We integrate production equipment for makers of LED lighting, whose small housings are still glued and tested largely by hand.
We need an automated line that glues, inspects and pressure-holds these housings, with one operator who lays in the lenses.

1. **Volume:** six lines a year.
2. **Work:** the housing has a flange of 62 x 44 x 3 mm. Under it are eight cups, 6.8 mm across and 5.5 mm deep, in four columns and two rows at 16 x 24 mm pitch. A 2 mm cover has eight matching studs. A finished housing weighs under 100 g. Parts arrive and leave in trays.
3. **Steps:** check that each flange is clean and flat, and remove failures. Seat the housing on its lenses, run a closed bead of glue round the flange, fit the cover and test the light. Inspect again after holding.
4. **Holding:** at least 800 N on each housing. The glue sets in two minutes at 60 °C.
5. **Output:** 60 housings an hour over two shifts, also with one holding place out of use.
6. **Space:** 7.0 x 3.1 m of floor and 2.2 m of height, including the swing of doors.
7. **Moving in:** separate modules of at most 1,000 kg each, and at most 3,200 kg for the line.
8. **Supply:** 400 V three-phase, 32 A; compressed air at 6 bar.
9. **Safety:** the plant fences the line. The operator's place at the running machine needs its own safeguard, placed to ISO 13855. Emergency stops must be in reach there and at both ends of the line.
10. **Restart:** after a four-week shutdown, nobody should have to re-teach positions.
11. **Repair:** every motor and gear unit must be a catalogue part that our fitters can change on site.

The designer's answer:

**How many presses the glue needs**

Holding sets the pace. Each housing travels in a carrier with a 165 x 90 x 10 mm aluminium lid, which weighs 0.40 kg. Heating the lid from 20 to 60 °C takes 0.40 x 900 x 40 = 14.4 kJ, or 96 s from a 150 W heater. With two minutes of setting and a few seconds for the swap, I plan 220 s per housing. Four presses then give 4 x 3600 / 220 = 65 an hour and five give 82. Need 5 allows for one out of use, so there are five.

A heated tunnel would save the swaps, but every housing in it would need a travelling press with its own force and heat. Fixed presses are simpler.

**Fitting five cabinets into seven metres**

Each press gets a cabinet 1,050 mm wide. Five in a row at 1,115 mm pitch take 5.51 m. With the 1.40 m assembly cell and the 0.82 m bench that makes 7.73 m, which is too long. Two staggered rows, three and two, face an aisle 816 mm wide.

For assembly, a straight transfer would need a second run to bring its fixtures back. A dial returns them by itself. It is 1,120 mm across, with eight stations: lenses, housing, seating, transfer to the fixture, one spare, glue and cover, light test, unloading.

The bench stands before the cell. One SCARA moves housings from the turntable's trays, and a second draws on each flange with a suction cup. A flange that doesn't seal there is dirty or bent, and a gantry head takes it to the bench's end. A second head carries good ones to the dial.

**Reaching every cabinet**

Three like six-axis arms serve the aisle. With the gripper pointing down they reach at most 75 + 250 + 220 = 545 mm, plus the gripper's 68 mm offset. Cabinet 4's carrier lies 831 mm from the end arm and 706 mm from an arm fixed in mid-aisle. A longer arm would be harder to turn between tables whose edges are only 428 mm apart, so the middle arm rides on a track with 1,345 mm of travel. Its 25 mm screw turns at 1,500 rpm for 500 mm/s.

Five like SCARAs, with links of 240 and 150 mm, do the short moves. In the cell and the feeders, two 20 mm cups stand on the flange between the housing's own cups. At 65 kPa of vacuum they hold 628 mm² x 0.065 = 41 N.

**Pressing without hurting the table**

A 50 mm cylinder at 5 bar gives 1,963 x 0.5 = 980 N. Each cabinet's disc carries two carriers, one in the aisle and one under the press, and swaps them by half a turn. At 265 mm radius the force would load the table's bearing with 260 N m. A steel anvil therefore stands 0.15 mm under the disc, set by a peeled shim, and takes the force once the disc has bent that far.

The bridge is S235, 100 x 20 mm, on posts 620 mm apart. At the cylinder's screws the moment is 490 x 277 = 136 N m. Two countersinks leave 64 mm of width there, so the stress is 136,000 / (64 x 20² / 6) = 32 MPa. A phenolic barrier keeps the platen's 65 °C off the cylinder.

**What the drives must give**

- **Dial:** the cam indexes in 270° of a turn at 70 rpm, or 0.64 s. At an estimated 10 kg m² and a peak of about 10.5 rad/s² it needs 105 N m. The indexer drive gives 300.
- **Arm shoulder:** stretched level with 2 kg and the gripper, on estimated masses: (6 x 0.125 + 3 x 0.33 + 0.5 x 0.47 + 3 x 0.68) x 9.81 = 39 N m, against 52 rated.
- **Arm wrist:** a loaded carrier, about 0.8 kg at the finger tips, asks 0.8 x 9.81 x 0.29 = 2.3 N m. The gripper and its offset bring this to an estimated 4, against 6.5 rated. A load of 2 kg must be held nearer, 140 mm from the gripper's back. Even there it asks 2 x 9.81 x 0.226 = 4.4 N m, or about 6.1 with the gripper, so the hand must be weighed before 2 kg is allowed.
- **SCARA lift:** about 2.8 kg hangs on it, or 27 N, against 140 N.
- **Tray lift:** four trays full of housings and their platform weigh about 13 kg, or 130 N, against 340 N.

**Made at six lines a year**

Six lines need 30 SCARAs and 18 arms, too few for casting tools. Complete robots could be bought, but need 11 asks for drives that can be changed one by one. I therefore mill the links from 6061-T6 round catalogue servos, strain wave units and belts. Milling asks for round inner corners: the SCARA base's 154 mm deep room has 26 mm radii, so that a stout cutter can reach down.

Robot covers are sintered PA12, mostly 2.5 to 3 mm thick, and need no draft. Frames are 40 x 3 mm S235 tube, sawn and welded. Cabinet skins are 1.5 mm DC01, cut by laser and bent. Carrier nests, fixture nests and trays are milled acetal. The guard is T-slot profile with acrylic panes.

Linear axes, the dial indexer, rotary tables, cylinders, grippers and controls are bought.

**Cables that move**

Arm cables run through hollow joints as far as the forearm. Where they pass a turning input shaft, a tube on the gear's output keeps them off it. Each SCARA has one looped conduit. Energy chains serve the gantry heads, the feeder arms and the track. A floor duct in four like lengths feeds the aisle.

Each robot has a 3.6 V, 2.1 Ah lithium cell for its encoders. At 0.33 mA it lasts 2,100 / 0.33 = 6,360 h with the power off. Linear axes and tables find their own limit or home sensors.

**Building and servicing it**

Frames are welded and coated first. The cell then gets its electrics, the deck with the indexer under it, dial and stations, its robots, and then the guard's panes and roof. Bench, gantry and turntable follow, then the feeders, end station, duct and arms, and the cabinets close the aisle. Slotted motor plates tighten most belts. A hatch over a 540 x 430 mm opening gives access to each cabinet's drive and valves.

**Check against the brief**

1. *Volume:* met; no piece needs a mould or die, though some need a drilling jig.
2. *Work:* cold, the nests fit the housing, with pockets of 7 x 6 mm for its cups of 6.8 x 5.5 mm; the tray handling is to be tested. At 60 °C a carrier nest's outer pockets move by 24 x 0.00011 x 40 = 0.11 mm and an aluminium housing's cups by 24 x 0.000023 x 40 = 0.02 mm, which their 0.1 mm of play allows; a cold housing in a warm nest is to be tested. Turntable trays hold only four housings each, so one is changed every four minutes, through an interlocked opening that the plant's fence must provide. The stacks are **missed**: the feeders' trays have no rims, so a full stack rests on the parts in it. A covered housing stands 5 mm above its tray, so the rims must be higher than that, and the lifts' levels have to be worked out with them. At a tray's middle the feeders' cups would leak into its pockets, so they must lift it 12 mm to one side, with that place left empty.
3. *Steps:* all have a station, but two fall short. The flange check is **missed**: the cup proves only a 20 mm patch in the flange's middle, not the path of the bead. It can't be set on that path, because beside the housing's own cups the flange is only 6.6 mm wide along its long sides and 3.6 mm at its ends. A seal in the bead's shape, or a camera, has to be worked out and tried on real housings. A vacuum switch must be added as well, to tell whether the cup holds. Removing failures is **missed** too: the head's stroke ends only 15 mm past the bench's edge, too little to drop a housing beside it, so a bin must be added on the bench, under the head's path. Bead and light test are to be tested.
4. *Holding:* force met, 980 N against 800, which leaves 180 N for the cylinder's friction. The temperature at the glue is to be tested.
5. *Output:* **missed**, because one cabinet can hold up all the carriers; the rest is to be tested. Press time allows 65 an hour with one press out, counting the lid's heat alone; warming a 100 g aluminium housing too adds 0.1 x 900 x 40 / 150 = 24 s and leaves only 59, so the platens need stronger heaters. The arms' handling must also be timed. Output is missed if cabinet 3's table stops part-turned, or if cabinet 3 or 4 is drawn out, because every carrier passes over that table and a seat on cabinet 4. Both hand-overs must move to pinned seats on floor posts of their own, clear of the cabinets. Their room in the aisle, and the arms' reach and time to them, have to be worked out.
6. *Space:* met: 6.25 x 2.74 x 1.92 m, and 6.76 x 2.99 m of floor with the swing of the bench and cell doors, within 7.0 x 3.1 x 2.2 m.
7. *Moving in:* to be weighed. I estimate 2,700 kg in all and 700 kg for the cell, the heaviest module.
8. *Supply:* 18.5 kW draws 26.7 A at unity power factor. It stays within 32 A only above a factor of 0.84 with balanced phases, to be measured. Drives with plain rectifiers often lie below that; the line then needs power factor correction. Cylinders are sized at 5 bar.
9. *Safety:* **missed** at the operator's place. The light curtain stands about 80 mm from the dial's rim. ISO 13855 asks at least 100 mm, and more for the stopping time. The curtain must move out before handover. There are six emergency stops, which meet the need if the plant's fence leaves those at the ends in reach.
10. *Restart:* met with a cell that has 672 h left. Time with the power off adds up, so cells need planned changes, with the controller on.
11. *Repair:* every motor and gear unit is a catalogue part, though some motors are built into their linear axis and are changed with it. Access is to be tested: the aisle is only 428 mm wide between the tables, so a cabinet may have to be drawn back.

Two tight spots remain. The fixture that the cell arm unloads lies 614 mm away, past its greatest upright reach of 613 mm, so its hand leans 12° there. With a housing inside, a carrier's lid stands 5 mm high, and its pins keep only 1 mm of full diameter in the nest, so they must be longer.

The model that follows doesn't have the changes for needs 2, 3, 5 and 9 yet. Next I have to:

1. measure how long everything behind the light curtain takes to stop, and set the curtain's distance by it, with the lens tray still in the operator's reach;
2. lay out the hand-over posts between the arms;
3. find a check that covers the bead's path on the flange, try it on real housings, and add the vacuum switch;
4. draw the rims of the feeders' trays and the bin for failures, set the lifts' levels and the head's way by them, and have the feeders lift a tray 12 mm to one side of its middle, and lengthen the lids' pins;
5. choose the stronger heaters, then time a press with a housing in its carrier, and the arms' handling. Above 4 x 3600 / 60 = 240 s at a press, or 3600 / 60 = 60 s per housing at an arm, the output is missed.

All five hold up release, because the last one settles whether five presses and three arms are enough.

design.py (build123d, millimetres) builds the pieces and their assembly, and ends with product, the parts list, where each made piece names the folder of its shop programs. Its other words: bodies: what moves as one, the first standing still; joins: how the copies of a body hold; joints: a tree, each at 0 in the pose drawn; loops: pins that close a linkage; couples: gears, screws, belts and cables; cables: drawn only; order: each copy with the way it comes from, and how far; show: about six seconds of the product at work; stands: false if it is held, hung or bolted down; mounted: what a wall, door or bench holds; yearly: how many are made in a year; spec: the ratings, loads, sizes and flows of such a product; drives: what moves each axis; tools: tool points with their payload. Part 1 of 9:

FILE: design.py
"""Gluing, inspection and pressure-holding line for LED housings."""
import math
from contextlib import contextmanager
from functools import cache

from build123d import *


def circle(diameter, count, start=0):
    """Places on a bolt circle."""
    return [polar(diameter / 2, start + 360 * k / count) for k in range(count)]


def polar(radius, angle):
    return radius * math.cos(math.radians(angle)), radius * math.sin(math.radians(angle))


def corners(a, b, x=0, y=0):
    """The four corners of a rectangle a by b about x, y."""
    return [(x + i * a / 2, y + j * b / 2) for i in (-1, 1) for j in (-1, 1)]


def grid(columns, rows, pitch):
    """Places in columns and rows about the origin."""
    return [((i - (columns - 1) / 2) * pitch[0], (j - (rows - 1) / 2) * pitch[1]) for i in range(columns) for j in range(rows)]


def shifted(places, x=0, y=0):
    return [(u + x, v + y) for u, v in places]


def placed(places, x, y, angle=0):
    """A pattern turned by angle and moved to x, y."""
    c, s = polar(1, angle)
    return [(x + u * c - v * s, y + u * s + v * c) for u, v in places]


def swapped(places):
    return [(v, u) for u, v in places]


# ---- Fasteners
CLEAR = {2.5: 2.9, 3: 3.4, 4: 4.5, 5: 5.5, 6: 6.6, 8: 9, 10: 11, 12: 13.5, 16: 17.5}
PITCH = {2.5: 0.45, 3: 0.5, 4: 0.7, 5: 0.8, 6: 1, 8: 1.25, 10: 1.5, 12: 1.75, 16: 2}
CAP_HEAD = {2.5: (4.5, 2), 3: (5.5, 2.5), 4: (7, 3), 5: (8.5, 4), 6: (10, 5), 8: (13, 6), 10: (16, 8)}  # ISO 4762: head, key
BUTTON_HEAD = {3: (5.7, 1.65, 2), 4: (7.6, 2.2, 2.5), 5: (9.5, 2.75, 3), 6: (10.5, 3.3, 4), 8: (14, 4.4, 5), 10: (17.5, 5.5, 6)}  # ISO 7380: head, height, key
COUNTERBORE = {2.5: 5, 3: 6.5, 4: 8, 5: 10, 6: 11, 8: 15, 10: 18}
SUNK = 2.24  # ISO 10642 head, in diameters
DOWEL_HOLE, SMALL_DOWEL_HOLE, BUSH_HOLE = 5.98, 2.98, 16  # reamed for a press fit
DOWEL_SLIP, SMALL_DOWEL_SLIP = 6.02, 3.02  # reamed to slide over a dowel
UNION_PITCH, SOCKET_THREAD = 1, 25  # of the M10 air unions; of the robots' connectors
WASHERS = {3: (3.2, 7, 0.5), 5: (5.3, 10, 1), 6: (6.4, 12, 1.6)}  # ISO 7089: bore, outside, thickness
RIVET_NUTS = {5: (7, 10), 6: (9, 12)}  # hole, and length as set
BUSH, LEAD_WAY, CABLE_WAY, FLOOR_WAY = 4, 8, 24, 60  # a cable bush is this much wider than its bore; the bores
LEAD_IN, FINE, TIGHT = 0.4, 1.5, 0.02  # chamfer at seats; pitch of gland threads; interference of a pressed bearing

# ---- Servo motors: flange, pilot, bolt circle, screw, screws, shaft, shaft length
SERVO = {25: (25, 20, 28, 2.5, 2, 5, 16), 40: (40, 30, 46, 4, 2, 8, 25), 60: (60, 50, 70, 5, 4, 14, 30)}
SERVO_FLANGE, SERVO_PILOT = 5, 2.5
# kind: flange, length, grams, order text
MOTORS = {"30 W": (25, 52, 130, "AC servo motor 30 W 48 V 0.095 Nm 6000 rpm, 25 flange, absolute encoder"),
          "30 W brake": (25, 62, 190, "AC servo motor 30 W 48 V 0.095 Nm 6000 rpm, 25 flange, absolute encoder, brake 24 V"),
          "100 W": (40, 70, 450, "AC servo motor 100 W 200 V 0.32 Nm 6000 rpm, 40 flange, absolute encoder"),
          "100 W brake": (40, 100, 650, "AC servo motor 100 W 200 V 0.32 Nm 6000 rpm, 40 flange, absolute encoder, brake 24 V"),
          "200 W": (60, 80, 900, "AC servo motor 200 W 200 V 0.64 Nm 6000 rpm, 60 flange, absolute encoder"),
          "200 W brake": (60, 100, 1200, "AC servo motor 200 W 200 V 0.64 Nm 6000 rpm, 60 flange, absolute encoder, brake 24 V")}
# ---- Strain wave units: flange, bolt circle, screw, flange thickness, body, height to the output face, pilot, output, its circle and screw
GEAR = {11: (50, 43, 3, 5, 36, 22, 26, 28, 20, 3), 17: (79, 71, 4, 8, 63, 29, 48, 46, 32, 5), 20: (93, 82, 5, 9, 72, 28, 56, 54, 32, 6)}
GEAR_PILOT, GEAR_SCREWS, GEAR_THREAD, SPIGOT = {11: 3, 17: 5, 20: 5}, 4, 8, 2  # SPIGOT: how deep the output sits in its link
OUTPUT_SCREWS, FLANGE_DOWEL = {11: 4, 17: 6, 20: 8}, [(GEAR[11][8] / 2, 0)]
CLAMP_HUB = {11: (6.4, 5, 2.5), 17: (14, 11, 5)}  # behind the flange: the hub's end, and its screw; the hole for the key
# kind: size, ratio, grams, motor shaft that it takes (0: it has an input shaft), input shaft, through bore
REDUCERS = {"17 direct": (17, 80, 680, 8, 0, 0), "11 direct": (11, 50, 170, 5, 0, 0),
            "20 hollow": (20, 120, 1100, 0, 25, 14), "17 hollow": (17, 120, 760, 0, 20, 10), "11 hollow": (11, 100, 200, 0, 12, 8), "11 long": (11, 100, 200, 0, 14, 8)}
INPUT_SHAFT = {"11 hollow": 15, "11 long": 20, "17 hollow": 18, "20 hollow": 18}  # behind the flange's face
GUARDED, GUARD_TUBE = ("20 hollow", "11 long"), (1, 0.5, 3)  # a tube on the output keeps the cables off the input shaft: wall, gap, and how far it stands out
# ---- Timing pulleys, 3 mm pitch: teeth, bore
PULLEYS = {"20T 8": (20, 8), "30T 8": (30, 8), "40T 26": (40, 26), "60T 26": (60, 26), "36T 14": (36, 14), "40T 25": (40, 25),
           "32T 20": (32, 20), "22T 5": (22, 5), "24T 12": (24, 12), "24T 14": (24, 14)}
BELT_PITCH, BELT_WIDTH, BELT_BACK, PULLEY_WIDTH, KEY_FLAT = 3, 8, 1.2, 11, 0.6
BELT_TAKE_UP = 2  # the travel of a motor plate in its slots

# ---- SCARA
S_INNER, S_OUTER, S_RADIUS = 240, 150, 43  # links between their axes, and half their width
S_FRONT, S_REAR, S_HALF, S_HEIGHT = 46, -82, 46, 172  # base, about the shoulder axis
S_FOOT, S_FOOT_HALF, S_WALL, S_PLATE, S_BAND = 12, 63, 7, 18, (46, 60)
S_FEET = corners(100, 110, (S_FRONT + S_REAR) / 2)
S_DOWELS = [((S_FRONT + S_REAR) / 2, y) for _, y in S_FEET[:2]]
S_LID_SCREWS = corners(110, 74, (S_FRONT + S_REAR) / 2)
S_WINDOW, S_PANEL, S_PANEL_Z, S_PANEL_T = (56, 104), (84, 136), 84, 4
S_PANEL_SCREWS = corners(72, 122)
S_ELBOW_AT, S_SOCKET_AT, S_BASE_AIR = (0, 40), (0, -34), [(18, 4), (0, 4), (-18, 4)]
S_LINK_T, S_GAP = 24, GEAR[17][5] - SPIGOT
S_LINK_Z, S_OUTER_Z = S_HEIGHT + S_GAP, S_LINK_T + S_GAP
S_LIP, S_LIP_RADIUS = 8, 40
S_ROLL_MOTOR, S_LIFT_MOTOR = 47, 92  # from the elbow axis
S_ROLL_BELT, S_LIFT_BELT, S_ROLL_DECK, S_LIFT_DECK, S_DECK = 20, 35, 44, 56, 8  # heights
S_BRACKET_SCREWS, S_MOTOR_SLOTS = corners(56, 65, 84), [(-9, -32.5), (-9, 32.5)]
S_BEHIND = -218  # a place that is clear of the connectors
S_COVER_WALL, S_COVER_REAR, S_COVER_FIN, S_COVER_FRONT, S_COVER_TOP_RADIUS = 2.7, 150, 356, 308, 31
S_FIN, S_FIN_CROWN, S_SKIRT, S_SEAM = (62, 108), 16, 3, (4, 1.2)  # the fin over the lift motor, and the round across its top; the flare at the rim; the seam of the shaft hood
S_COVER_SCREWS, S_COVER_SCREW_Z = (42, 98), 13
S_GLAND_AT, S_USER_AIR, S_USER_SOCKET, S_USER_SCREWS = (36, 0), [(4, -16), (4, 0), (4, 16)], (-18, 0), [(22, -24), (22, 24)]
INSERT = (4, 4)  # heat-set insert M3
# ball screw spline, 16 x 16: shaft, nut housing, its flange, bolt circle, hub
QUILL, NUT, NUT_FLANGE, NUT_CIRCLE, NUT_HUB, QUILL_LEAD = 16, 48, 64, 56, 26, 16
QUILL_BOTTOM, QUILL_TOP, QUILL_STROKE, COLLAR_T = -106, 274, (-180, 20), 8
NUT_SCREWS = circle(NUT_CIRCLE, 4, 45)
HEAD_D, HEAD_NECK, HEAD_LENGTH, HEAD_SOCKET, HEAD_SET_SCREWS = 35, 25, 62, 24, [(0, -7), (0, -17)]
# ---- Encoder battery board
BATTERY_BOARD, BATTERY_HOLES, BATTERY_PLUG, BOARD_T, SPACER = (56, 44), [(-23, 0), (23, 0)], (-12, 14), 1.6, 12
# Bulgin BX0123 holder with a 2/3 A cell, ER17335, 17 x 33.5: its place, the span of its pins, its fixing holes, and the room that both take over the board
BATTERY_AT, HOLDER_PINS, HOLDER_HOLES, HOLDER_HEIGHT = (7, 0), 37.8, grid(1, 2, (0, 16.95)), 20
S_BOARD_AT = (-18, 42)  # x, z in the base
# ---- Vacuum tools
PICK_T, PICK_LID, AIR_WAY, CUP_HEIGHT = 10, 2, (6, 2), 10  # AIR_WAY: the groove under the lid
PICK_SIZE, CUP_SPAN = (72, 68), 32  # two cups of 20 stand on the lands between a housing's cups, and hold 41 N
TOOL_SCREWS, PICK_CUPS = [(0, -12), (0, 12)], [(-CUP_SPAN / 2, 0), (CUP_SPAN / 2, 0)]

# ---- Six-axis arm
A_OFFSET, A_SHOULDER_Z, A_UPPER, A_FORE, A_FLANGE = 75, 245, 250, 220, 60  # axis 2 out from axis 1 and up; the links
A_RADIUS, A_TAIL, A_WALL, A_BASE_TOP, A_DECK, A_WEB = 58, 88, 10, 140, 14, 6.5  # base
A_FOOT, A_FOOT_HALF, A_FEET = 28, 82, corners(100, 140, -A_TAIL / 2)
A_LID_SCREWS = corners(A_TAIL, 2 * A_RADIUS - A_WALL, -A_TAIL / 2)
A_SOCKETS, A_AIR_AT, A_BOARD_AT, A_MOTOR_Z = [(-20, 52), (-66, 52)], (-20, 88), (-A_TAIL / 2, 70), 103
A_DOWELS = [(-A_TAIL / 2, -70), (-A_TAIL / 2, 70)]
A_HATCH, A_HATCH_WAY, A_HATCH_SCREWS = (86, 64, 4), (62, 50), corners(74, 50)
A_TURRET_Z = A_BASE_TOP + GEAR[20][5]
A_RISE, A_BARREL, A_TURRET_HALF, A_TURRET_FOOT, A_THROAT = A_SHOULDER_Z - A_TURRET_Z, 48, 37, 14, 6.5
A_GAP, A_SIDE, A_ENDS, A_COVER, A_COVER_WALL = 40, 14, (50, 44), 34, 2.5  # upper arm: half the room between its plates, their thickness and end radii, the covers
A_WEB_Z, A_WINDOW = (56, 172), (60.5, 167.5, 31.5)
A_MOTOR_2, A_MOTOR_3 = (92, 0), (146, -9)  # up the link, and forward
A_WEB_SCREWS = [(64, -38), (64, 38), (162, -38), (162, 38)]
A_COVER_SCREWS = [(46, -40.5), (196, 37)]
PLATE_T = 5
DOME, DOME_Z = (40, 28), 130
A_COVER_STEP, A_COVER_BEVEL = (16, 2), 10  # the rim of a side cover: its height, and how far the cover steps in over it
BIG_SLOTS, ELBOW_SLOTS, WRIST_SLOTS = corners(24, 78), [(-14, -29), (4, -29)], [(-21, 0), (21, 0)]
PIVOT, PIVOT_SCREWS, LID, LID_SPIGOT, LID_SCREWS = 20, circle(33, 3), 64, 44, circle(53, 3, 0)
BEARING = (20, 32, 7)  # 6804
E_REAR, E_FRONT, E_HALF, E_BOTTOM, E_TOP, E_ROOM = -58, 45, 35, -42, 46, (-52, 37, -23, 23, -27)  # elbow housing, and the room in it
E_LAMP_AT, E_PLUG_AT, E_PLUG, E_CORNER = (9, 0), (-16, 0), 28, 12
E_HOOD_TOP, E_HOOD_REAR, E_HOOD_HALF, E_HOOD_FLAT = 68, -72, 38.5, 24  # the hood over it; FLAT: half the width between its bevels
E_MOTOR_Z, E_STOOL, E_STOOL_SCREWS, E_LID_SCREWS = 31.5, 17, [(-18.5, 0), (18.5, 0)], [(-15, -29), (-15, 29)]
F_START = E_FRONT + GEAR[11][5]
F_HALF, F_HIGH, F_WALL, F_END, F_CHEEK, F_MOTOR = 35, 32, 5, 166, 26, 140  # forearm
F_COVER_SCREWS, F_SIDE_SCREWS, F_HOOD_SCREWS = [(100, 0)], [(70, -18), (70, 18)], [(90, 0), (144, 0)]
F_HOOD = [(50, 35, 7), (76, 35, 13), (128, 35, 14), (162, 32, 8)]  # sections of the hood: place, half width, and crown over the forearm
F_RIBS, F_STEP, F_TIP = (78, 102, 112, 122), 158, 24  # grooves across the hood; where the side covers step down to the cheeks, and the near cheek's end radius
W_HALF, W_FRONT, W_PLATE, W_TAIL, W_CAP_SCREW = 20, A_FLANGE - GEAR[11][5], 10, -20, -4  # wrist
# ---- Carrier gripper
G_HUB, G_PLATE, G_WIDTH, G_HIGH, G_NECK, G_OFFSET = 16, 10, 96, 56, 68, 68  # the bracket, which carries the gripper beside axis 6
G_BODY, G_DEPTH, G_OPEN, G_JAW, G_FINGER = 62, 42, 96, 10, (215, 22, 12)
G_FINGER_STEPS, G_TIP = [(120, 8), (170, 5)], 10  # where a finger steps down, and to what; its width at the tip
G_SCREWS, G_JAW_SCREWS, G_NOSE_SCREWS = [(-27, -16.5), (27, 16.5)], (69, 81), [(-16, 53), (16, 53)]
G_STROKES = {"Wide gripper": (-26, 8), "Flat gripper": (-3, 10)}  # of each jaw: an arm's pads go from 40 to 108, for a housing of 44 and a carrier of 90
G_NOSE, G_SHOE, G_SHOE_SCREWS, G_SENSOR, G_RACK, G_RACK_Z, G_PAD_T = (46, 188), (150, 190), [(-20, 176), (20, 176)], 128, 8.5, 40, 2
G_VALVE_AT, FINGER_WAY = (0, 80), (28, 9)  # FINGER_WAY: length and depth of the notches in which the finger tips reach a housing's flange
WRIST_TORQUE = (6.5, 11)  # 0.095 N m x 100 at 70%: over the unit's nominal 5, under its mean limit of 8.9; its repeated peak
FLANGE_TORQUE = (3.3, 8.3)  # 0.095 N m x 50 at 70%; the unit's repeated peak

# ---- Ball screw modules: length, width, height, saddle length, saddle top, head, far end, lead, motor, finish, mounting stations
MODULES = {"shuttle": (632, 64, 50, 90, 62, 62, 20, 10, None, "#e01010 paint", (110, 560)),
           "outer gantry": (454, 60, 70, 50, 82, 56, 10, 20, "200 W", "#a4a4a4 paint", (100, 330)),
           "inner gantry": (780, 60, 70, 50, 82, 56, 10, 20, "200 W", "#a4a4a4 paint", (100, 620)),
           "head": (170, 44, 40, 50, 50, 50, 10, 10, "100 W brake", "#9098b0 paint", (60, 140)),
           "glue": (340, 44, 40, 50, 50, 40, 10, 10, "100 W brake", "aluminium", (150, 220)),
           "cross": (166, 44, 40, 50, 50, 56, 10, 5, None, "#f0f0f0 paint", (75, 140)),
           "reach": (372, 44, 40, 50, 50, 62, 10, 10, None, "aluminium", (80, 200)),
           "feeder": (540, 52, 42, 80, 54, 40, 12, 5, "100 W brake", "aluminium", (135, 465)),
           "track": (1620, 150, 64, 200, 78, 60, 15, 20, "200 W brake", "aluminium", (400, 1320))}
MODULE_WALL, MODULE_SCREW = 8, {**dict.fromkeys(MODULES, 12), "track": 25}  # the track's screw runs at 1500 rpm, and would whirl at 2250
# ---- Energy chains: pitch, height, width, wall, screw
CHAINS = {"small": (32, 15, 44, 2, 3), "large": (100, 35, 66, 3, 5)}
CHAIN_BEND, CHAIN_RANGE, CHAIN_PLAY = 45, (-15, 46), 0.3  # how far a link turns on the one before it in the bend, how far it can, and the gap between them
CHAIN_CAMBER = 9  # the slack of an upper run, all taken in an arch of its last two links
# ---- Guided air cylinders: width, depth, body, plate, stroke, bore, screw
CYLINDERS = {"50": (146, 64, 96, 14, 50, 50, 8), "16": (64, 32, 56, 8, 20, 16, 5), "16 side": (64, 32, 66, 8, 30, 16, 5)}
CYLINDER_SIDE = 40  # from the back to the middle of the holes through the side
# ---- Hollow rotary table, 50:1
TABLE_FLANGE, TABLE_RISE, TABLE_OFFSET, TABLE_DROP = 7, 12, 62, 42
TABLE_SCREWS, TABLE_OUTPUT_SCREWS, TABLE_HOLE = corners(170, 128, 20), circle(82, 4, 45), (-60, 98, 112)
TABLE_PILOT, TABLE_DOWELS, PILOT_PLAY = 50, circle(82, 2), 0.8  # a pilot leads each disc onto the two dowels that locate it
# ---- Electrics
PANEL_SIZE, PANEL_FOOT, PANEL_T, EARTH_AT = (460, 400), 50, 4, (-215, 255)
PANEL_FEET, RAIL_AT, RAIL_LENGTH, RAIL_SCREWS = [(-190, -30), (190, -30)], (0, 330), 440, [(-210, 0), (210, 0)]
DRIVE_PLACES, DRIVE_SCREWS, TERMINAL_BOARD_AT = [(-160, 140), (-60, 140)], [(0, -88), (0, 88)], (120, 160)
TERMINAL_BOARD, TERMINAL_IN, TERMINAL_OUT, TERMINAL_STEP = (56, 60), (0, 24), (22.5, -12), 11
CONTROLLER, CONTROLLER_SCREWS = (110, 200, 250), [(0, -110), (0, 110)]
FOOT_PAD, FOOT_STUD, BUTTON_HOLE = 60, 140, 22.3
CATCH_SCREW = [(0, 46)]  # from the door's skin
MONITOR, VESA, MONITOR_THREAD, MONITOR_ENTRY = (256, 192, 14), corners(75, 75), 16, 10

# ---- The work: a housing has eight cups of 6.8 x 5.5 under its flange, and its cover eight studs of 6.8 x 2 that go into them
FLANGE, COVER_T, CUP_PITCH, POCKET_D, POCKET_DEPTH, POCKET_MOUTH = (62, 44, 3), 2, (16, 24), 7, 6, (11, 15, 2)
POCKETS = grid(4, 2, CUP_PITCH)

# ---- Holding cabinet: x from its middle, y from its front
CAB_W, CAB_D, CAB_H, CAB_TABLE, CAB_DECK_Z, CAB_PITCH = 1050, 700, 1400, 194, 700, 1115
FAR_ROW_X, FAR_ROW_Y = 565, 1516
SKIN, CAB_DECK_T, CAB_PAN_Z, PAN_T, TUBE, TUBE_WALL = 1.5, 10, 34, 6, 40, 3
POST_X = CAB_W / 2 - SKIN - TUBE / 2
POST_Y, LEG_Y = (SKIN + TUBE / 2, CAB_D - SKIN - TUBE / 2), -CAB_TABLE + SKIN + TUBE / 2
CAB_RAIL_Y, CAB_FEET, CAB_CABLE_IN = (LEG_Y, *POST_Y), corners(760, 720, 0, 250), (-330, -60)
SPANNER_WAY = 40  # in the deck over each rear foot, for a box spanner to its stud and nut
HATCH, HATCH_Z, HATCH_LAP, HATCH_SCREWS = (540, 430), 295, 24, corners(564, 300)  # below the aisle's track
RECESS, RECESS_X = 20, (235, 292)
WINDOW, WINDOW_Z, REVEAL, SLOT_W, SLOT_TOP = (250, 190), 1056, 20, 746, 795
FRONT_SCREW_Z, APRON_SCREW_Z = (760, 1170), (110, 620)
VENT_D, VENT_H, VENT_RIM, VENT_Y = 160, 100, 12, 260
BEACON_AT, BEACON_STEM, BEACON_LAMP = (470, 630), (20, 175), (60, 205)
DISC_D, DISC_T, DISC_Y, CARRIER_R = 740, 15, 205, 265
CARRIER, CARRIER_LID, CARRIER_PINS = (165, 90, 15), 10, [(-70, 0), (70, 0)]
LID_PINS, PIN_HOLE, PIN_SLOT = [(-50, 0), (50, 0)], 6.2, 2  # the second hole of each pair is a slot, in which the warm nest can grow
LID_SEAT_HOLE = 6.5  # two of these in a deck take the pins of a lid that a robot has lifted off
DISC_PINS = [p for y in (-CARRIER_R, CARRIER_R) for p in shifted(CARRIER_PINS, 0, y)]
SPARE_SEAT = (-400, -135)  # on the table, where an arm parks a carrier or leaves it for the next arm
MONITOR_X, MONITOR_Z, MONITOR_ARM, MONITOR_WALL = -382, 1302, (208, 95, 25), 2  # on the neighbour's front; on an arm: out, back, tube
BACKING_T = 10
PRESS_POST, PRESS_SPAN, PRESS_BRIDGE, PRESS_Y = (30, 236), 620, (680, 100, 20), DISC_Y + CARRIER_R
PLATEN, BARRIER, PLATEN_EARTH, ANVIL_D = (165, 90, 20), (144, 60, 5), 30, 60
ANVIL_GAP, SHIM_T, ANVIL_SCREW_Z, PRESS_RAIL_Y = 0.15, 1, 4, PRESS_Y + 35
PRESS_TRAVEL = 47  # of 50, down to the lid of an empty carrier
PLATEN_HEAT = 65  # deg C: the bare platen brings a lid to the 60 at which the glue sets in two minutes
CAB_PANEL_Y, CAB_RISER = 60, (440, 600)  # electrics, and the cable hole in the deck

# ---- Transfer bench and turntable stand: x and y from their middles
BENCH_AT, BENCH, STAND_AT, STAND, BENCH_Z = (4866, 942), (820, 740), (4723, 293), 550, 650
CASE_T, BENCH_TOP_T, STAND_TOP_T, TOE, TOE_H, TOE_GAP, TOE_TUBE = 2, 10, 6, (52, 26), 55, 2, 20
BENCH_DOOR, BENCH_DOOR_Z, BENCH_HANDLE = (674, 530), 350, (556, -30)
DOOR_OPENS, BENCH_CATCH, BENCH_CABLES_IN = 180, (BENCH[0] / 2 - SKIN, 280, 90), [(-150, 310), (-150, -310)]
BENCH_SCARAS = [(-286, -158, 0), (326, -293, 180)]
SHUTTLE_X, SHUTTLE_Y, SHUTTLE_PLATE, SHUTTLE_NESTS, SHUTTLE_STANDS = (-100, 78), -368, (170, 100, 10), (-64, 0, 64), (450, 127)
SHUTTLE_NEST_SIDE = 10  # the nests lie this far toward their gantry head
BENCH_CABLE_HOLES = [(-360, -270), (370, -150), (-10, -300), (170, 345)]
BENCH_STOPS = [(-BENCH[0] / 2, -300, 590), (250, BENCH[1] / 2, 590)]  # in the left wall, beside the turntable, and in the back
BENCH_PANEL, BENCH_CONTROLLERS = (-330, 0, 90), [(160, -170, 0), (160, 170, 0)]
TRAY_DISC, TRAY_DISC_T, TRAY_R, TRAY, TRAY_PINS = 460, 12, 136, (118, 150, 14), [(0, -68), (0, 68)]
TRAY_POCKETS, TRAY_GROOVES = swapped(grid(8, 5, CUP_PITCH)), swapped(grid(1, 4, CUP_PITCH))
# ---- Gantry
GANTRY_X, GANTRY_Y, GANTRY_Z, GANTRY_PITCH = 5372, 1321, 764, 535  # the outer module's motor face, its middle and its underside; the inner one follows in line
GANTRY_FACES = {"outer": GANTRY_X, "inner": GANTRY_X - GANTRY_PITCH}
_, GANTRY_WIDTH, _, _, GANTRY_SADDLE, *_ = MODULES["outer gantry"]
GANTRY_FRONT, GANTRY_STANDS, GANTRY_POSTS = GANTRY_Y - GANTRY_WIDTH / 2, 121, (4362, 4926)
BEAM, BEAM_T = (73, 62), 6  # the angle under both modules: its width, and the height of its back over their underside
GANTRY_POST, GANTRY_FOOT, GANTRY_FOOT_SCREWS, GANTRY_POST_SCREWS = (84, 20), (130, 70, 15), [(-52, -30), (52, -30)], [(-26, 10), (26, 10)]
GANTRY_LINKS, CHAIN_TRAYS, CHAIN_TRAY = {"outer": 13, "inner": 17}, {"outer": (-480, 20), "inner": (-770, 20)}, (54, 60)  # each tray from its motor's face; their width, and their floor over the modules' underside
CHAIN_OUTLET, CHAIN_ARM_SCREWS, TRAY_SCREW_Z, MOTOR_WAY = -60, [(-8, 0), (8, 0)], 36, (38, 35)
CHAIN_Y = GANTRY_WIDTH / 2 - BEAM[0] - CHAIN_TRAY[0] / 2 + 1  # a chain's middle, from its saddle
HEAD_PLATE, HEAD_LIFT_Z, HEAD_SHELF, HEAD_REACH, HEAD_STANDS, THROTTLE_AT = (72, 10), 958, 763, 43, 125, 87
HEAD_SCREW_DROP = HEAD_LIFT_Z - GANTRY_Z - GANTRY_SADDLE - 6
SHELF_DROP = HEAD_LIFT_Z - HEAD_STANDS - HEAD_SHELF  # from the saddle's middle to the shelf's underside
HEAD_PLATE_SCREWS, ROTOR_SCREWS, ROTOR_OUTPUT_SCREWS, FLAT_GRIPPER_H, FLAT_GRIPPER_SCREWS = (-29, 29), corners(36, 44)[::3], [(-9, 0), (9, 0)], 26, [(-27, -16.5), (27, 16.5)]
GRIPPER_PLATE, FINGER_TOE, FINGER_DROP = (-34, 66, 84), 24, 58  # the plate: behind its axis, before it, and across
# ---- Tray feeders: from the left front corner
FEEDER_PLACES, FEEDER, FEEDER_PLATES, FEEDER_POST = [(3410, 2310), (-774, 1382)], (770, 426, 700), (20, 15), 30
FEEDER_OPENING, STACK_X, STACK_Y, STACK_UPRIGHT, STACK_Z = (70, 690, 60, 348), (226, 534), 400, (80, 15), 130
FEEDER_AXIS, FEEDER_TRAY, TRAY_Y, STACK_RISE, STACK_TRAYS = (126, 378), (280, 232, 12), 182, 122, 4
STACK_STANDS = (220, FEEDER[2] - STACK_Z - STACK_RISE - STACK_TRAYS * FEEDER_TRAY[2])  # the full stack's top is level with the feeder's
DIVIDER, DIVIDER_SCREWS = (24, 5), [(sum(STACK_X) / 2, y) for y in (FEEDER_OPENING[2] - 10, FEEDER_OPENING[2] - 26)]
FEEDER_CHAIN, FEEDER_LINKS = (-106, 26), (13, 7)  # its moving pin from the saddle, and its middle; its links, and how many of them lie down
TRANSFER_WEB, REACH_Z = -52, 34  # from the transfer's saddle: the arm's web, and the middle of the axis on it
HAND_OVER = (550, 36)  # the nest in the top's front rail, which both the feeder and its SCARA reach
STACK_GUIDE = 20  # two shafts to a stack run in notches of its trays
END_AT, END, END_Z, END_DECK_T = (-345, 1068), (680, 616), 670, 10
END_SCARA, END_AXIS, END_SHUTTLE_STANDS, END_CAMERA, END_CABLE_HOLES = (-175, 140, 0), (-185, 262), 320, (130, -40), [(-305, 40), (-280, 215)]
END_LID_SEAT = (0, -130)
END_PANEL, END_CONTROLLER, END_CABLE_IN = (0, 190, 0), (-150, -140, 90), (200, 0)
END_INSET, END_STOP, END_COVER_SCREW_Z = 6, (220, 620), (180, 620)  # the legs from the deck's edge
END_LEGS = corners(END[0] - TUBE - 2 * END_INSET, END[1] - TUBE - 2 * END_INSET)
# ---- Aisle: first axes of the arms, and what they stand on
AISLE_Y, AISLE_ARM_X, CELL_ARM_X, ARM_Z, END_ARM = 1108, 1704, 2932, 660, (335, 1108, 710)
TRACK_X, PEDESTAL_FOOT, PEDESTAL_COLUMN, PEDESTAL_TOP = 900, (420, 280, 12), (120, 5), (200, 180, 15)
PEDESTAL_CONTROLLER, CARRIAGE_T, CARRIAGE_HALF = (-200, 0), 15, 96
TRACK_CHAIN, TRACK_LINKS, TRACK_TRAY, HANGER_SCREWS = (-125, -138, -148), (13, 4), (640, 1460), (-88, -62)  # the chain's moving pin and its seat, from the saddle; its links, and how many of them lie down
DUCT_X, DUCT_Y, DUCT, DUCT_LIP, DUCT_WAY, DUCT_WAY_Z, DUCT_LENGTHS = (100, 2960), 932, (62, 54), 19, 16, 20, 4
DUCT_PITCH = (DUCT_X[1] - DUCT_X[0]) / DUCT_LENGTHS  # like lengths, end to end
DUCT_WAYS, DUCT_FIXINGS, DUCT_EARTH = [(40, -1), (150, 1), (250, 1), (440, -1), (460, 1), (660, 1)], (100, 615), 560  # along a length, and the side
DUCT_BRANCHES = {name: (DUCT_X[0] + length * DUCT_PITCH + DUCT_WAYS[way][0], DUCT_WAYS[way][1]) for name, length, way in
                 (("end arm", 0, 4), ("cabinet 4", 0, 5), ("cabinet 1", 1, 0), ("track", 1, 1), ("cabinet 5", 2, 1), ("aisle arm", 2, 2), ("cabinet 2", 2, 3), ("cell arm", 3, 2))}
DUCT_SCREWS = [(x, DUCT[1] - 10) for x in DUCT_FIXINGS]

# ---- Dial cell: x and y from its middle
CELL_AT, CELL, CELL_H, DECK_Z, DECK_T, CELL_BASE_Z, FOOT_PLATE = (3750, 1602), 1400, 1670, 640, 12, 105, 10
EDGE = CELL / 2 - TUBE / 2  # centre line of the frame and of the guard
CROSS_Y, CELL_CATCH = (-390, 150), (CELL / 2 - SKIN, 40, 90)
DECK_SCREWS = [(x, y) for x in (-630, 630) for y in CROSS_Y]
PROFILE, PROFILE_CORE, SLOT, SLOT_LIP, SLOT_FLOOR, BOLT_SEAT, PANE_T, PANE_DEPTH, ROOF_T = 40, 6.8, 8.2, 4.3, 7.8, 10, 6, 9, 5  # a pane has 3 of room at its sides and top
FRONT_POSTS, SIDE_POST, BACK_POST = (-428, 364), 90, 0
MID_POSTS = [(FRONT_POSTS[0], -EDGE), (FRONT_POSTS[1], -EDGE), (EDGE, SIDE_POST), (-EDGE, SIDE_POST), (BACK_POST, EDGE)]
GUARD_H = CELL_H - DECK_Z - PROFILE
# glazed bays: from, to; the panes at the left and the back keep people from the SCARAs
BAYS = {"Left front": ((-EDGE, -EDGE), MID_POSTS[0]), "Right front": (MID_POSTS[1], (EDGE, -EDGE)), "Side": (MID_POSTS[2], (EDGE, EDGE)),
        "Left side": (MID_POSTS[3], (-EDGE, EDGE)), "Left back": ((-EDGE, EDGE), MID_POSTS[4]), "Right back": (MID_POSTS[4], (EDGE, EDGE))}
FEED_HATCH = (130, 490, 700, 1330)  # in the back pane, to the feeder's nest: its sides, bottom and top
ROOF_SCREWS, TOWER_AT, TOWER = corners(1100, 2 * EDGE), (-561, -582), (45, 75, 75, 85)
LAMP_LENGTH, LAMP_SCREWS = 290, (-130, 130)
CURTAIN, CURTAIN_OFFSET, CURTAIN_SCREWS = (GUARD_H, 20, 28), 18, [(-400, 0), (400, 0)]  # it stands in front of its post
CURTAIN_HOLES = [(FRONT_POSTS[0] + 36, -648), (FRONT_POSTS[1] - 36, -648)]
DIAL_AT, DIAL_D, DIAL_T, DIAL_Z, STATIONS = (0, -72), 1120, 20, 680, 8
DIAL_PILOT, DIAL_DOWELS = 130, circle(240, 2, 90)
RING, RING_T, RING_SCREWS = (798, 762), 6, circle(780, 4, 22.5)
CENTRE_DISC, CENTRE_T, CENTRE_Z, CENTRE_SCREWS, DIAL_SCREWS = 364, 12, DIAL_Z + 3, circle(76, 4, 45), circle(240, 6)
FIXTURE_R, FIXTURE, NEST, FIXTURE_SCREWS, FIXTURE_CLAMPS = 330, (176, 76, 20), (132, 68, 12), [(-39, -22), (39, 22)], [(-76, 0), (76, 0)]
FIXTURE_DOWELS, PART_TRAY_DOWELS = [(x, -y) for x, y in FIXTURE_SCREWS], [(-38, -20), (-38, 20)]
PLUNGER_WIDTH, PLUNGER_BITE, PLUNGER_STROKE = 10, 0.5, 2  # a housing's flange pushes each clamp's plunger back by the bite
PART_TRAY_R, PART_TRAY, PART_TRAY_SCREWS = 490, (90, 62, 15), [(-38, 0), (38, 0)]
INDEXER_SCREWS, INDEXER_DROP, CAM_OFFSET, CAM_FACE, TIMING_CAM = corners(330, 330), 170, -165, -190, (185, 70)
CELL_SCARAS = [(-232, 546, -90), (402, 424, 180)]  # x, y, and the way that each faces
RISER_T = 25
BACK_PANE_SCREWS = shifted(grid(3, 3, (EDGE, 420)), BACK_POST, GUARD_H / 2)
PLUG_WAY, PLUG_WAYS = 36, [(CELL_SCARAS[0][0] - x, RISER_T + S_PANEL_Z + S_SOCKET_AT[1]) for x in (0, 90)]  # the cover SCARA's plug goes out through the back pane, and its cable comes in again
START_BUTTONS, STOP_BUTTON, SENSOR_POST = [(-84, -678), (84, -678)], (196, -678), (25, -676)  # all 25 or more from the dial's rim
PANEL_STOP, CELL_SEAT, CELL_LID_SEAT = (-480, 150), (-440, -575), (-548, -452)  # a stop button in the rear and left panels; where the cell arm fills a carrier, and lays its lid
ISOLATOR, ISOLATOR_AT, ISOLATOR_SCREWS = (90, 190, 80), (645, 540), [(-35, -70), (-35, 70)]
DECK_CABLE_HOLES = [(-450, 564), (600, 480), (-620, -36), (-590, 330), (630, -200)]
CELL_PANELS, CELL_CONTROLLERS = [(330, 420, 90), (-330, 420, -90), (330, -140, 90)], [(-100, -520, 90), (200, -520, 90)]
CELL_CABLES_IN = [(-560, -480), (560, -480), (570, 570)]  # to the aisle, to the bench, and from the mains
CELL_DOOR, SIDE_PANEL, PANEL_SCREWS, HALF_PANEL_SCREWS = (654, 427), (1344, 455), (-560, 560), (-560, -60)
FRONT_SEAM, FRONT_PANEL_SCREWS, FILLER_SCREWS = -462, (-420, 560), (-560,)  # the front panel comes off beside the cabinet that stands before its left end
RAIL_RISE = (DECK_Z - DECK_T - CELL_BASE_Z - FOOT_PLATE - TUBE) / 2  # from the frame's middle to the middle of a rail
# tester, about the dial's axis
TESTER_X, TESTER_LEG, TESTER_Z, TESTER_CHEEKS, CHEEK_T = (-636, -291), 60, (102, 175), (-50, 122), 10
TESTER_FOOT_SCREWS, TESTER_LEG_SCREWS, TESTER_TOP_SCREWS = [(-606, -20), (-606, 20)], (-624, -588), (-456, -306)
INSTRUMENT, INSTRUMENT_AT, INSTRUMENT_SCREWS, BEZEL = (172, 76, 136), (-392, 26, -12), [(-60, 0), (20, 0)], (12, 24)  # turned 12 degrees clockwise, seen from above
# glue station: x along the dial's radius at 135 degrees, and y to the left of it
GLUE_ANGLE, GLUE_POSTS, GLUE_SIDE, GLUE_BEAM_Z, GLUE_BEAM_T = 135, (130, 600), 95, 1050, 15
GLUE_POST, GLUE_POST_SCREWS, GLUE_GUSSET, GUSSET_SCREW = (60, 15), [(-18, 0), (18, 0)], (24, 130, 12), (0, 20)
GLUE_FOOT, GLUE_FOOT_T, GLUE_FOOT_SCREWS = (-32, 46, -62, 34), 10, [(-20, 21), (-20, -50), (34, -50)]
VALVE_SIDE, VALVE_SCREWS, NEEDLE = 24, [(80, -16), (80, 16)], (140, 15)
GLUE_X_FACE, GLUE_CROSS_AT, GLUE_LIFT_Z = 457, (195, -82, 1150), 1150  # the motor ends of the three axes
GLUE_STANDS = {"radial": 229, "cross": 120, "lift": 80}
# seating press, along the dial's radius at 0 degrees
SEAT_X, SEAT_UPRIGHT, SEAT_HALF, SEAT_Z, SEAT_T, SEAT_AT, SEAT_RODS, SEAT_STROKE = 434, 567, 89, 190, 12, PART_TRAY_R, 50, 75
SEAT_FOOT_SCREWS = [(612, -60), (612, 60)]


# ======== Features that many pieces share ========
ADD, CUT = Mode.ADD, Mode.SUBTRACT
CENTRE = [(0, 0)]
ALONG_X = Plane.YZ  # its x and y are the piece's y and z
ALONG_Y = Plane.ZX  # its x and y are the piece's z and x
PIECES = {}
ALU, SHEET_ALU, STEEL, SHEET_STEEL = "aluminium 6061-T6", "aluminium 5052-H32", "mild steel S235", "steel DC01"
STRONG_STEEL = "structural steel S355"


def made(name, material, finish, **more):
    """Enters a piece that the shop makes in the parts list."""
    def enter(function):
        PIECES[name] = {"folder": function.__name__[5:], "material": material, "finish": finish, **more}
        return cache(function)
    return enter


def bought(name, order_text, grams, finish, **more):
    """Enters a catalogue part in the parts list."""
    def enter(function):
        PIECES[name] = {"bought": order_text, "finish": finish, **({"grams": grams} if grams else {}), **more}
        return cache(function)
    return enter


def block(x0, x1, y0, y1, z0, z1, mode=ADD, r=0, plane=Plane.XY):
    """A rectangular boss or pocket, with corner radius r."""
    with BuildSketch(plane.offset(z0), mode=Mode.PRIVATE) as outline:
        with Locations(((x0 + x1) / 2, (y0 + y1) / 2)):
            RectangleRounded(abs(x1 - x0), abs(y1 - y0), r) if r else Rectangle(abs(x1 - x0), abs(y1 - y0))
    extrude(outline.sketch, z1 - z0, dir=plane.z_dir, mode=mode)


def brick(length, width, z0, z1, mode=ADD, r=0, plane=Plane.XY):
    """A block about the origin."""
    block(-length / 2, length / 2, -width / 2, width / 2, z0, z1, mode, r, plane)


def boss(d, z0, z1, places=CENTRE, plane=Plane.XY, mode=ADD):
    """Round bosses from z0 to z1."""
    with Locations(*[plane.location * Pos(x, y, (z0 + z1) / 2) for x, y in places]):
        Cylinder(d / 2, abs(z1 - z0), mode=mode)


def holes(d, z0, z1, places=CENTRE, plane=Plane.XY):
    boss(d, z0, z1, places, plane, CUT)


def tapped(d, face, end, places=CENTRE, plane=Plane.XY):
    """Blind threads from face to end, with the core drilled three pitches on."""
    holes(d, face, end, places, plane)
    holes(round(d - PITCH[d], 1), end, end + math.copysign(3 * PITCH[d], end - face), places, plane)


def counterbored(d, face, seat, end, places, plane=Plane.XY):
    holes(CLEAR[d], face, end, places, plane)
    holes(COUNTERBORE[d], face, seat, places, plane)


def countersunk(d, face, end, places, plane=Plane.XY, below=0):
    """below: how far the head lies under the face."""
    holes(CLEAR[d], face, end, places, plane)
    depth = (SUNK * d - CLEAR[d]) / 2 + below
    with Locations(*[plane.location * Pos(x, y, face) * Rot(180 * (end < face), 0, 0) for x, y in places]):
        Cone(SUNK * d / 2 + below, CLEAR[d] / 2, depth, align=(Align.CENTER, Align.CENTER, Align.MIN), mode=CUT)


def seat(d, face, end, places=CENTRE, plane=Plane.XY):
    """A bored seat with a lead-in at its mouth."""
    holes(d, face, end, places, plane)
    with Locations(*[plane.location * Pos(x, y, face) * Rot(180 * (end < face), 0, 0) for x, y in places]):
        Cone(d / 2 + LEAD_IN, d / 2, LEAD_IN, align=(Align.CENTER, Align.CENTER, Align.MIN), mode=CUT)


def prism(points, z0, z1, plane=Plane.XY, mode=ADD, r=0):
    """A polygon drawn on the plane and extruded, with all its corners rounded by r."""
    with BuildSketch(plane.offset(z0), mode=Mode.PRIVATE) as outline:
        Polygon(*points, align=None)
        if r:
            fillet(outline.vertices(), r)
    extrude(outline.sketch, z1 - z0, dir=plane.z_dir, mode=mode)


def turned(points, mode=ADD):
    """A profile of (diameter, z) revolved about z."""
    with BuildSketch(Plane.XZ, mode=Mode.PRIVATE) as profile:
        Polygon(*[(d / 2, z) for d, z in points], align=None)
    revolve(profile.sketch, Axis.Z, mode=mode)


def link_outline(length, r0, r1, plane=Plane.XY):
    """Two round ends, length apart along x, and their tangents."""
    lean = math.asin((r0 - r1) / length)
    s, c = math.sin(lean), math.cos(lean)
    with BuildSketch(plane, mode=Mode.PRIVATE) as outline:
        with BuildLine():
            ThreePointArc((r0 * s, r0 * c), (-r0, 0), (r0 * s, -r0 * c))
            Line((r0 * s, -r0 * c), (length + r1 * s, -r1 * c))
            ThreePointArc((length + r1 * s, -r1 * c), (length + r1, 0), (length + r1 * s, r1 * c))
            Line((length + r1 * s, r1 * c), (r0 * s, r0 * c))
        make_face()
    return outline.sketch


def link(length, r0, r1, z0, z1, mode=ADD, plane=Plane.XY):
    extrude(link_outline(length, r0, r1, plane.offset(z0)), z1 - z0, dir=plane.z_dir, mode=mode)


def folded(points, t, z0, z1, plane=Plane.XY, r=None):
    """Sheet t thick to the left of a polyline, bent to an inner radius r at each corner."""
    path, r = [Vector(*p) for p in points], r or t
    normals = [Vector(-(b - a).Y, (b - a).X).normalized() for a, b in zip(path, path[1:])]
    mitres = [normals[0], *[(a + b) / (1 + a.dot(b)) for a, b in zip(normals, normals[1:])], normals[-1]]
    inner = [p + m * t for p, m in zip(path, mitres)]
    with BuildSketch(plane.offset(z0), mode=Mode.PRIVATE) as section:
        Polygon(*[(p.X, p.Y) for p in path + inner[::-1]], align=None)
        for k in range(1, len(path) - 1):
            left = normals[k - 1].cross(normals[k]).Z > 0
            for corner, radius in ((path[k], r + t * left), (inner[k], r + t * (not left))):
                fillet(section.vertices().sort_by_distance(corner)[0], radius)
    extrude(section.sketch, z1 - z0, dir=plane.z_dir)


def square_tube(side, wall, length):
    """A length of square tube standing on z = 0."""
    brick(side, side, 0, length, r=2 * wall)
    brick(side - 2 * wall, side - 2 * wall, 0, length, CUT, r=wall)


def slots(d, length, z0, z1, places, angle=0):
    """Slots at that angle to x."""
    with BuildSketch(Plane.XY.offset(z0), mode=Mode.PRIVATE) as outline:
        with Locations(*places):
            SlotCenterToCenter(length, d, angle)
    extrude(outline.sketch, z1 - z0, dir=(0, 0, 1), mode=CUT)


def hexagon(across, z0, z1, mode=ADD):
    prism(circle(across / math.cos(math.radians(30)), 6), z0, z1, mode=mode)


def threads(d, places, z0, z1, male=False, plane=Plane.XY, pitch=None):
    """The threads of a catalogue part, for the parts list."""
    at = lambda x, y, z: [round(v, 3) for v in plane.from_local_coords((x, y, z))]
    return [{"male": male, "d": d, "pitch": pitch or PITCH[d], "from": at(x, y, z0), "to": at(x, y, z1)} for x, y in places]


# ======== Standard parts ========
SCREW_KINDS = {"Screw": "ISO4762", "Button screw": "ISO7380", "Sunk screw": "ISO10642", "Set screw": "ISO4026"}


@cache
def make_washer(d):
    bore, outside, t = WASHERS[d]
    with BuildPart() as washer:
        boss(outside, 0, t)
        holes(bore, 0, t)
    return washer.part


@cache
def make_rivet_nut(d):
    hole, length = RIVET_NUTS[d]
    with BuildPart() as nut:
        turned([(d, 0), (hole + TIGHT, 0), (hole + TIGHT, 1 - length), (hole - 1, -length), (d, -length)])
    return nut.part


@cache
def make_cable_bush(bore):
    with BuildPart() as bush:
        turned([(bore, -10), (bore + BUSH - 1, -10), (bore + BUSH + 0.1, -9), (bore + BUSH + 0.1, 0), (bore + BUSH + 6, 0), (bore + BUSH + 4, 2), (bore + 2, 2), (bore, 1)])
    return bush.part


@cache
def make_screw(kind, d, length):
    with BuildPart() as screw:
        tip = [(d, -length + 0.1 * d), (0.8 * d, -length), (0, -length)]
        if kind == "Screw":
            (head, key), top = CAP_HEAD[d], d
            turned([(0, top), (head, top), (head, 0), (d, 0), *tip])
        elif kind == "Button screw":
            head, top, key = BUTTON_HEAD[d]
            turned([(0, top), (0.55 * head, top), (0.9 * head, 0.4 * top), (head, 0.15 * top), (head, 0), (d, 0), *tip])
        elif kind == "Sunk screw":
            top, key = 0, BUTTON_HEAD[d][2]
            turned([(0, 0), (SUNK * d, 0), (d, -(SUNK - 1) * d / 2), *tip])
        else:
            top, key = 0, d / 2
            turned([(0, 0), (d, 0), *tip])
        hexagon(key, top - 0.4 * d, top, CUT)
    return screw.part


# ======== Motors, reducers and belts ========
def motor_screws(flange):
    return circle(SERVO[flange][2], SERVO[flange][4], 45)


def gear_screws(size):
    return circle(GEAR[size][1], GEAR_SCREWS, 45)


def output_screws(size):
    return circle(GEAR[size][8], OUTPUT_SCREWS[size], 180 / OUTPUT_SCREWS[size])


def keyed(d, z0, z1, mode=ADD):
    """A shaft, or a bore, with a driving flat."""
    with BuildSketch(Plane.XY.offset(z0), mode=Mode.PRIVATE) as section:
        Circle(d / 2)
        with Locations((d - KEY_FLAT, 0)):
            Rectangle(d, d, mode=CUT)
    extrude(section.sketch, z1 - z0, dir=(0, 0, 1), mode=mode)

@cache
def make_motor(kind):
    """Stator, brake and encoder in their case. The flange's face is z = 0 and the shaft points up."""
    flange, length = MOTORS[kind][:2]
    side, pilot, bolts, screw, _, shaft, _ = SERVO[flange]
    with BuildPart() as case:
        brick(side, side, -length, 0, r=side / 10)
        for angle in range(45, 360, 90):
            block(bolts / 2 - screw, side, -screw * 2, screw * 2, -length, -SERVO_FLANGE, CUT, plane=Plane.XY.rotated((0, 0, angle)))
        for z in (-side / 4, side / 3 - length):  # the seams of its end shield and its encoder cap
            for angle in range(0, 360, 90):
                block(side / 2 - 0.5, side, -side, side, z - 0.5, z + 0.5, CUT, plane=Plane.XY.rotated((0, 0, angle)))
        boss(pilot - 0.02, 0, SERVO_PILOT)
        holes(CLEAR[screw], -SERVO_FLANGE, 0, motor_screws(flange))
        holes(shaft + 0.1, -length + 12, SERVO_PILOT)
        holes(side / 2 + 1, -side + 2, -8)
    return case.part


@cache
def make_rotor(flange):
    side, _, _, _, _, shaft, reach = SERVO[flange]
    with BuildPart() as rotor:
        boss(shaft, -side - 5, SERVO_PILOT + 1)
        boss(side / 2, -side + 2.5, -8.5)
        keyed(shaft, SERVO_PILOT + 1, reach)
    return rotor.part


@cache
def make_circular_spline(kind):
    """Housing with the circular spline and the outer ring of the crossed-roller bearing. The flange's back is z = 0."""
    size, _, _, motor_shaft, shaft, _ = REDUCERS[kind]
    flange, _, screw, thick, body, height, pilot, output, _, _ = GEAR[size]
    mouth = pilot - 6 if motor_shaft else shaft + 0.1
    with BuildPart() as housing:
        turned([(mouth, -GEAR_PILOT[size]), (pilot - 0.02, -GEAR_PILOT[size]), (pilot - 0.02, 0), (flange, 0), (flange, thick), (body - 0.02, thick), (body - 0.02, height - 3),
                (output + 0.1, height - 3), (output + 0.1, height - 5), (output + 4.1, height - 5), (output + 4.1, height - 10.1), (pilot - 2, height - 10.1), (pilot - 2, -2), (mouth, -2)])
        holes(CLEAR[screw], 0, thick, gear_screws(size))
    return housing.part


@cache
def make_flexspline(kind):
    """Flexspline cup and output flange."""
    size, _, _, _, _, bore = REDUCERS[kind]
    _, _, _, _, _, height, pilot, output, _, screw = GEAR[size]
    with BuildPart() as cup:
        turned([(bore, height), (output - 0.02, height), (output - 0.02, height - 5.05), (output + 4, height - 5.05), (output + 4, height - 10.05), (pilot - 2.2, height - 10.05),
                (pilot - 2.2, -1.5), (pilot - 4, -1.5), (pilot - 4, height - 11), (bore, height - 11)])
        holes(screw, height - GEAR_THREAD, height, output_screws(size))
        if kind == "11 direct":
            holes(SMALL_DOWEL_SLIP, height - 6, height, FLANGE_DOWEL)
        if kind in GUARDED:
            wall, _, out = GUARD_TUBE
            mouth = -INPUT_SHAFT[kind] - out
            turned([(bore, height - 11), (bore + 2 * wall, height - 11), (bore + 2 * wall, mouth), (bore + wall, mouth), (bore, mouth + wall)])
    return cup.part


@cache
def make_wave_generator(kind):
    size, _, _, motor_shaft, shaft, bore = REDUCERS[kind]
    with BuildPart() as cam:
        boss(GEAR[size][6] - 4.2, -1.5, 7)
        if motor_shaft:
            boss(motor_shaft + 8, -CLAMP_HUB[size][0], -1.5)
            keyed(motor_shaft, -CLAMP_HUB[size][0], 7, CUT)
        else:
            boss(shaft, -GEAR_PILOT[size] - 1, -1.5)
            keyed(shaft, -INPUT_SHAFT[kind], -GEAR_PILOT[size] - 1)
            holes(bore + 2 * sum(GUARD_TUBE[:2]) * (kind in GUARDED), -INPUT_SHAFT[kind], 7)
    return cam.part


def pulley_radius(kind):
    return PULLEYS[kind][0] * BELT_PITCH / math.pi / 2


@cache
def make_pulley(kind):
    d, rim = 2 * pulley_radius(kind), (PULLEY_WIDTH - BELT_WIDTH - 1) / 2
    with BuildPart() as pulley:
        turned([(0, 0), (d + 3, 0), (d + 3, rim), (d, rim), (d, PULLEY_WIDTH - rim), (d + 3, PULLEY_WIDTH - rim), (d + 3, PULLEY_WIDTH), (0, PULLEY_WIDTH)])  # its teeth and the belt's are left off
        keyed(PULLEYS[kind][1], 0, PULLEY_WIDTH, CUT)  # here and in all bought hubs the clamp is drawn without its slit and screw
    return pulley.part


def belt(name, first, second, span):
    """Enters a belt that runs from a pulley at the origin to one span along x, and gives the function that draws it."""
    r0, r1 = pulley_radius(first), pulley_radius(second)
    teeth = round((2 * span + math.pi * (r0 + r1) + (r1 - r0) ** 2 / span) / BELT_PITCH)

    @bought(name, f"timing belt 3GT, {teeth * BELT_PITCH} long, {BELT_WIDTH} wide", round(teeth / 16), "black rubber", material="rubber")
    def make_belt():
        low = (PULLEY_WIDTH - BELT_WIDTH) / 2
        with BuildPart() as band:
            link(span, r0 + BELT_BACK, r1 + BELT_BACK, low, low + BELT_WIDTH)
            link(span, r0, r1, low, low + BELT_WIDTH, CUT)
        return band.part
    return make_belt


for kind, (flange, _, grams, text) in MOTORS.items():
    PIECES[f"Motor {kind}"] = {"bought": text, "grams": round(grams - flange ** 3 / 1000), "finish": "#a8a888 paint" if kind == "200 W" else "black paint"}
    PIECES[f"Rotor {kind}"] = {"bought": text, "grams": round(flange ** 3 / 1000), "finish": "steel"}
for kind, (size, ratio, grams, *_) in REDUCERS.items():
    text = f"strain wave reducer size {kind}, {ratio}:1, with crossed-roller bearing, lip seal and clamp hub" + ", cable guard tube" * (kind in GUARDED)
    PIECES[f"Circular spline {kind}"] = {"bought": text, "grams": round(0.6 * grams), "finish": "steel"}
    PIECES[f"Flexspline {kind}"] = {"bought": text, "grams": round(0.25 * grams), "finish": "steel", "threads": threads(GEAR[size][9], output_screws(size), GEAR[size][5], GEAR[size][5] - GEAR_THREAD)}
    PIECES[f"Wave generator {kind}"] = {"bought": text, "grams": round(0.15 * grams), "finish": "steel"}
for kind, (teeth, bore) in PULLEYS.items():
    PIECES[f"Pulley {kind}"] = {"bought": f"timing pulley 3GT, {teeth} teeth, bore {bore} with flat and clamp bush", "grams": round(teeth ** 2 / 50), "finish": "aluminium"}


def output_seat(size, face, back, x=0, y=0, plane=Plane.XY):
    """Where a link sits on a reducer's output: the recess in face, and screw holes to back."""
    seat(GEAR[size][7], face, face + math.copysign(SPIGOT, back - face), [(x, y)], plane)
    holes(CLEAR[GEAR[size][9]], face, back, shifted(output_screws(size), x, y), plane)


def motor_mount(flange, face, end, x=0, y=0, plane=Plane.XY, depth=None):
    """Pilot and threads for a servo whose flange lies on face; the pilot runs to end, the threads to depth or through."""
    seat(SERVO[flange][1], face, end, [(x, y)], plane)
    (tapped if depth else holes)(SERVO[flange][3], face, depth or end, shifted(motor_screws(flange), x, y), plane)


# ======== SCARA ========
WHITE, HOSE = "#ececec paint", "#3c8cc8 plastic"


@made("SCARA base", ALU, WHITE)
def make_scara_base():
    top = S_HEIGHT - S_PLATE
    with BuildPart() as base:
        block(S_REAR, S_FRONT, -S_HALF, S_HALF, 0, top)
        block(S_REAR, S_FRONT, -S_FOOT_HALF, S_FOOT_HALF, 0, S_FOOT)
        block(S_REAR + S_WALL, S_FRONT - S_WALL, -S_HALF + S_WALL, S_HALF - S_WALL, 0, top, CUT, r=26)
        block(-S_WINDOW[0] / 2, S_WINDOW[0] / 2, S_PANEL_Z - S_WINDOW[1] / 2, S_PANEL_Z + S_WINDOW[1] / 2, S_REAR, S_REAR + 24, CUT, r=8, plane=ALONG_X)
        holes(CLEAR[6], 0, S_FOOT, S_FEET)
        holes(DOWEL_SLIP, 0, S_FOOT, S_DOWELS)
        for side in (-1, 1):
            block(S_REAR, S_FRONT, side * (S_HALF - 1), side * S_HALF, *S_BAND, CUT)
        tapped(5, top, top - 12, S_LID_SCREWS)
        tapped(4, S_REAR, S_REAR + 8, shifted(S_PANEL_SCREWS, 0, S_PANEL_Z), ALONG_X)
        countersunk(3, S_HALF, S_HALF - S_WALL, swapped(shifted(BATTERY_HOLES, *S_BOARD_AT)), ALONG_Y)
    return base.part


def direct_drive_seat(face, back):
    """A size 17 unit on face, and its motor on back."""
    inward = math.copysign(1, back - face)
    motor_mount(40, back, face, depth=back - 7 * inward)
    seat(GEAR[17][6], face, face + inward * (GEAR_PILOT[17] + 0.5))
    tapped(4, face, face + 10 * inward, gear_screws(17))
    _, depth, key_hole = CLAMP_HUB[17]
    holes(key_hole, 0, S_HALF, [(face + inward * depth, 0)], ALONG_Y)  # a key tightens the hub on the motor's shaft through it


@made("SCARA top plate", ALU, WHITE)
def make_scara_top_plate():
    with BuildPart() as plate:
        block(S_REAR, S_FRONT, -S_HALF, S_HALF, -S_PLATE, 0, r=3)
        direct_drive_seat(0, -S_PLATE)
        counterbored(5, 0, -5.5, -S_PLATE, S_LID_SCREWS)
    return plate.part


@made("SCARA rear panel", SHEET_ALU, "#b8bcc4 paint")
def make_scara_rear_panel():
    with BuildPart() as panel:
        brick(*S_PANEL, 0, S_PANEL_T, r=4)
        holes(CLEAR[4], 0, S_PANEL_T, S_PANEL_SCREWS)
        holes(20, 0, S_PANEL_T, [S_ELBOW_AT])
        holes(SOCKET_THREAD, 0, S_PANEL_T, [S_SOCKET_AT])
        holes(10, 0, S_PANEL_T, S_BASE_AIR)
    return panel.part


@made("SCARA inner link", ALU, WHITE)
def make_scara_inner_link():
    with BuildPart() as arm:
        link(S_INNER, S_RADIUS, S_RADIUS, 0, S_LINK_T)
        fillet(arm.edges().group_by(Axis.Z)[-1], 4)
        block(S_RADIUS, S_INNER - S_RADIUS, -S_RADIUS + 8, S_RADIUS - 8, 0, S_LINK_T - 6, CUT, r=12)  # lightening pocket
        output_seat(17, 0, S_LINK_T)
        seat(46, S_LINK_T, S_LINK_T - 12)
        output_seat(17, S_LINK_T, 0, S_INNER)
        seat(46, 0, 12, [(S_INNER, 0)])
    return arm.part


@bought("SCARA shoulder cap", "flush PE plug with three ribs, for a 46 hole", 5, "#ececec plastic", material="PE")
def make_scara_shoulder_cap():
    with BuildPart() as cap:  # its ribs are drawn as pressed flat
        turned([(0, 0), (46.06, 0), (46.06, -4), (45, -4.6), (43, -4.6), (43, -2), (0, -2)])
    return cap.part
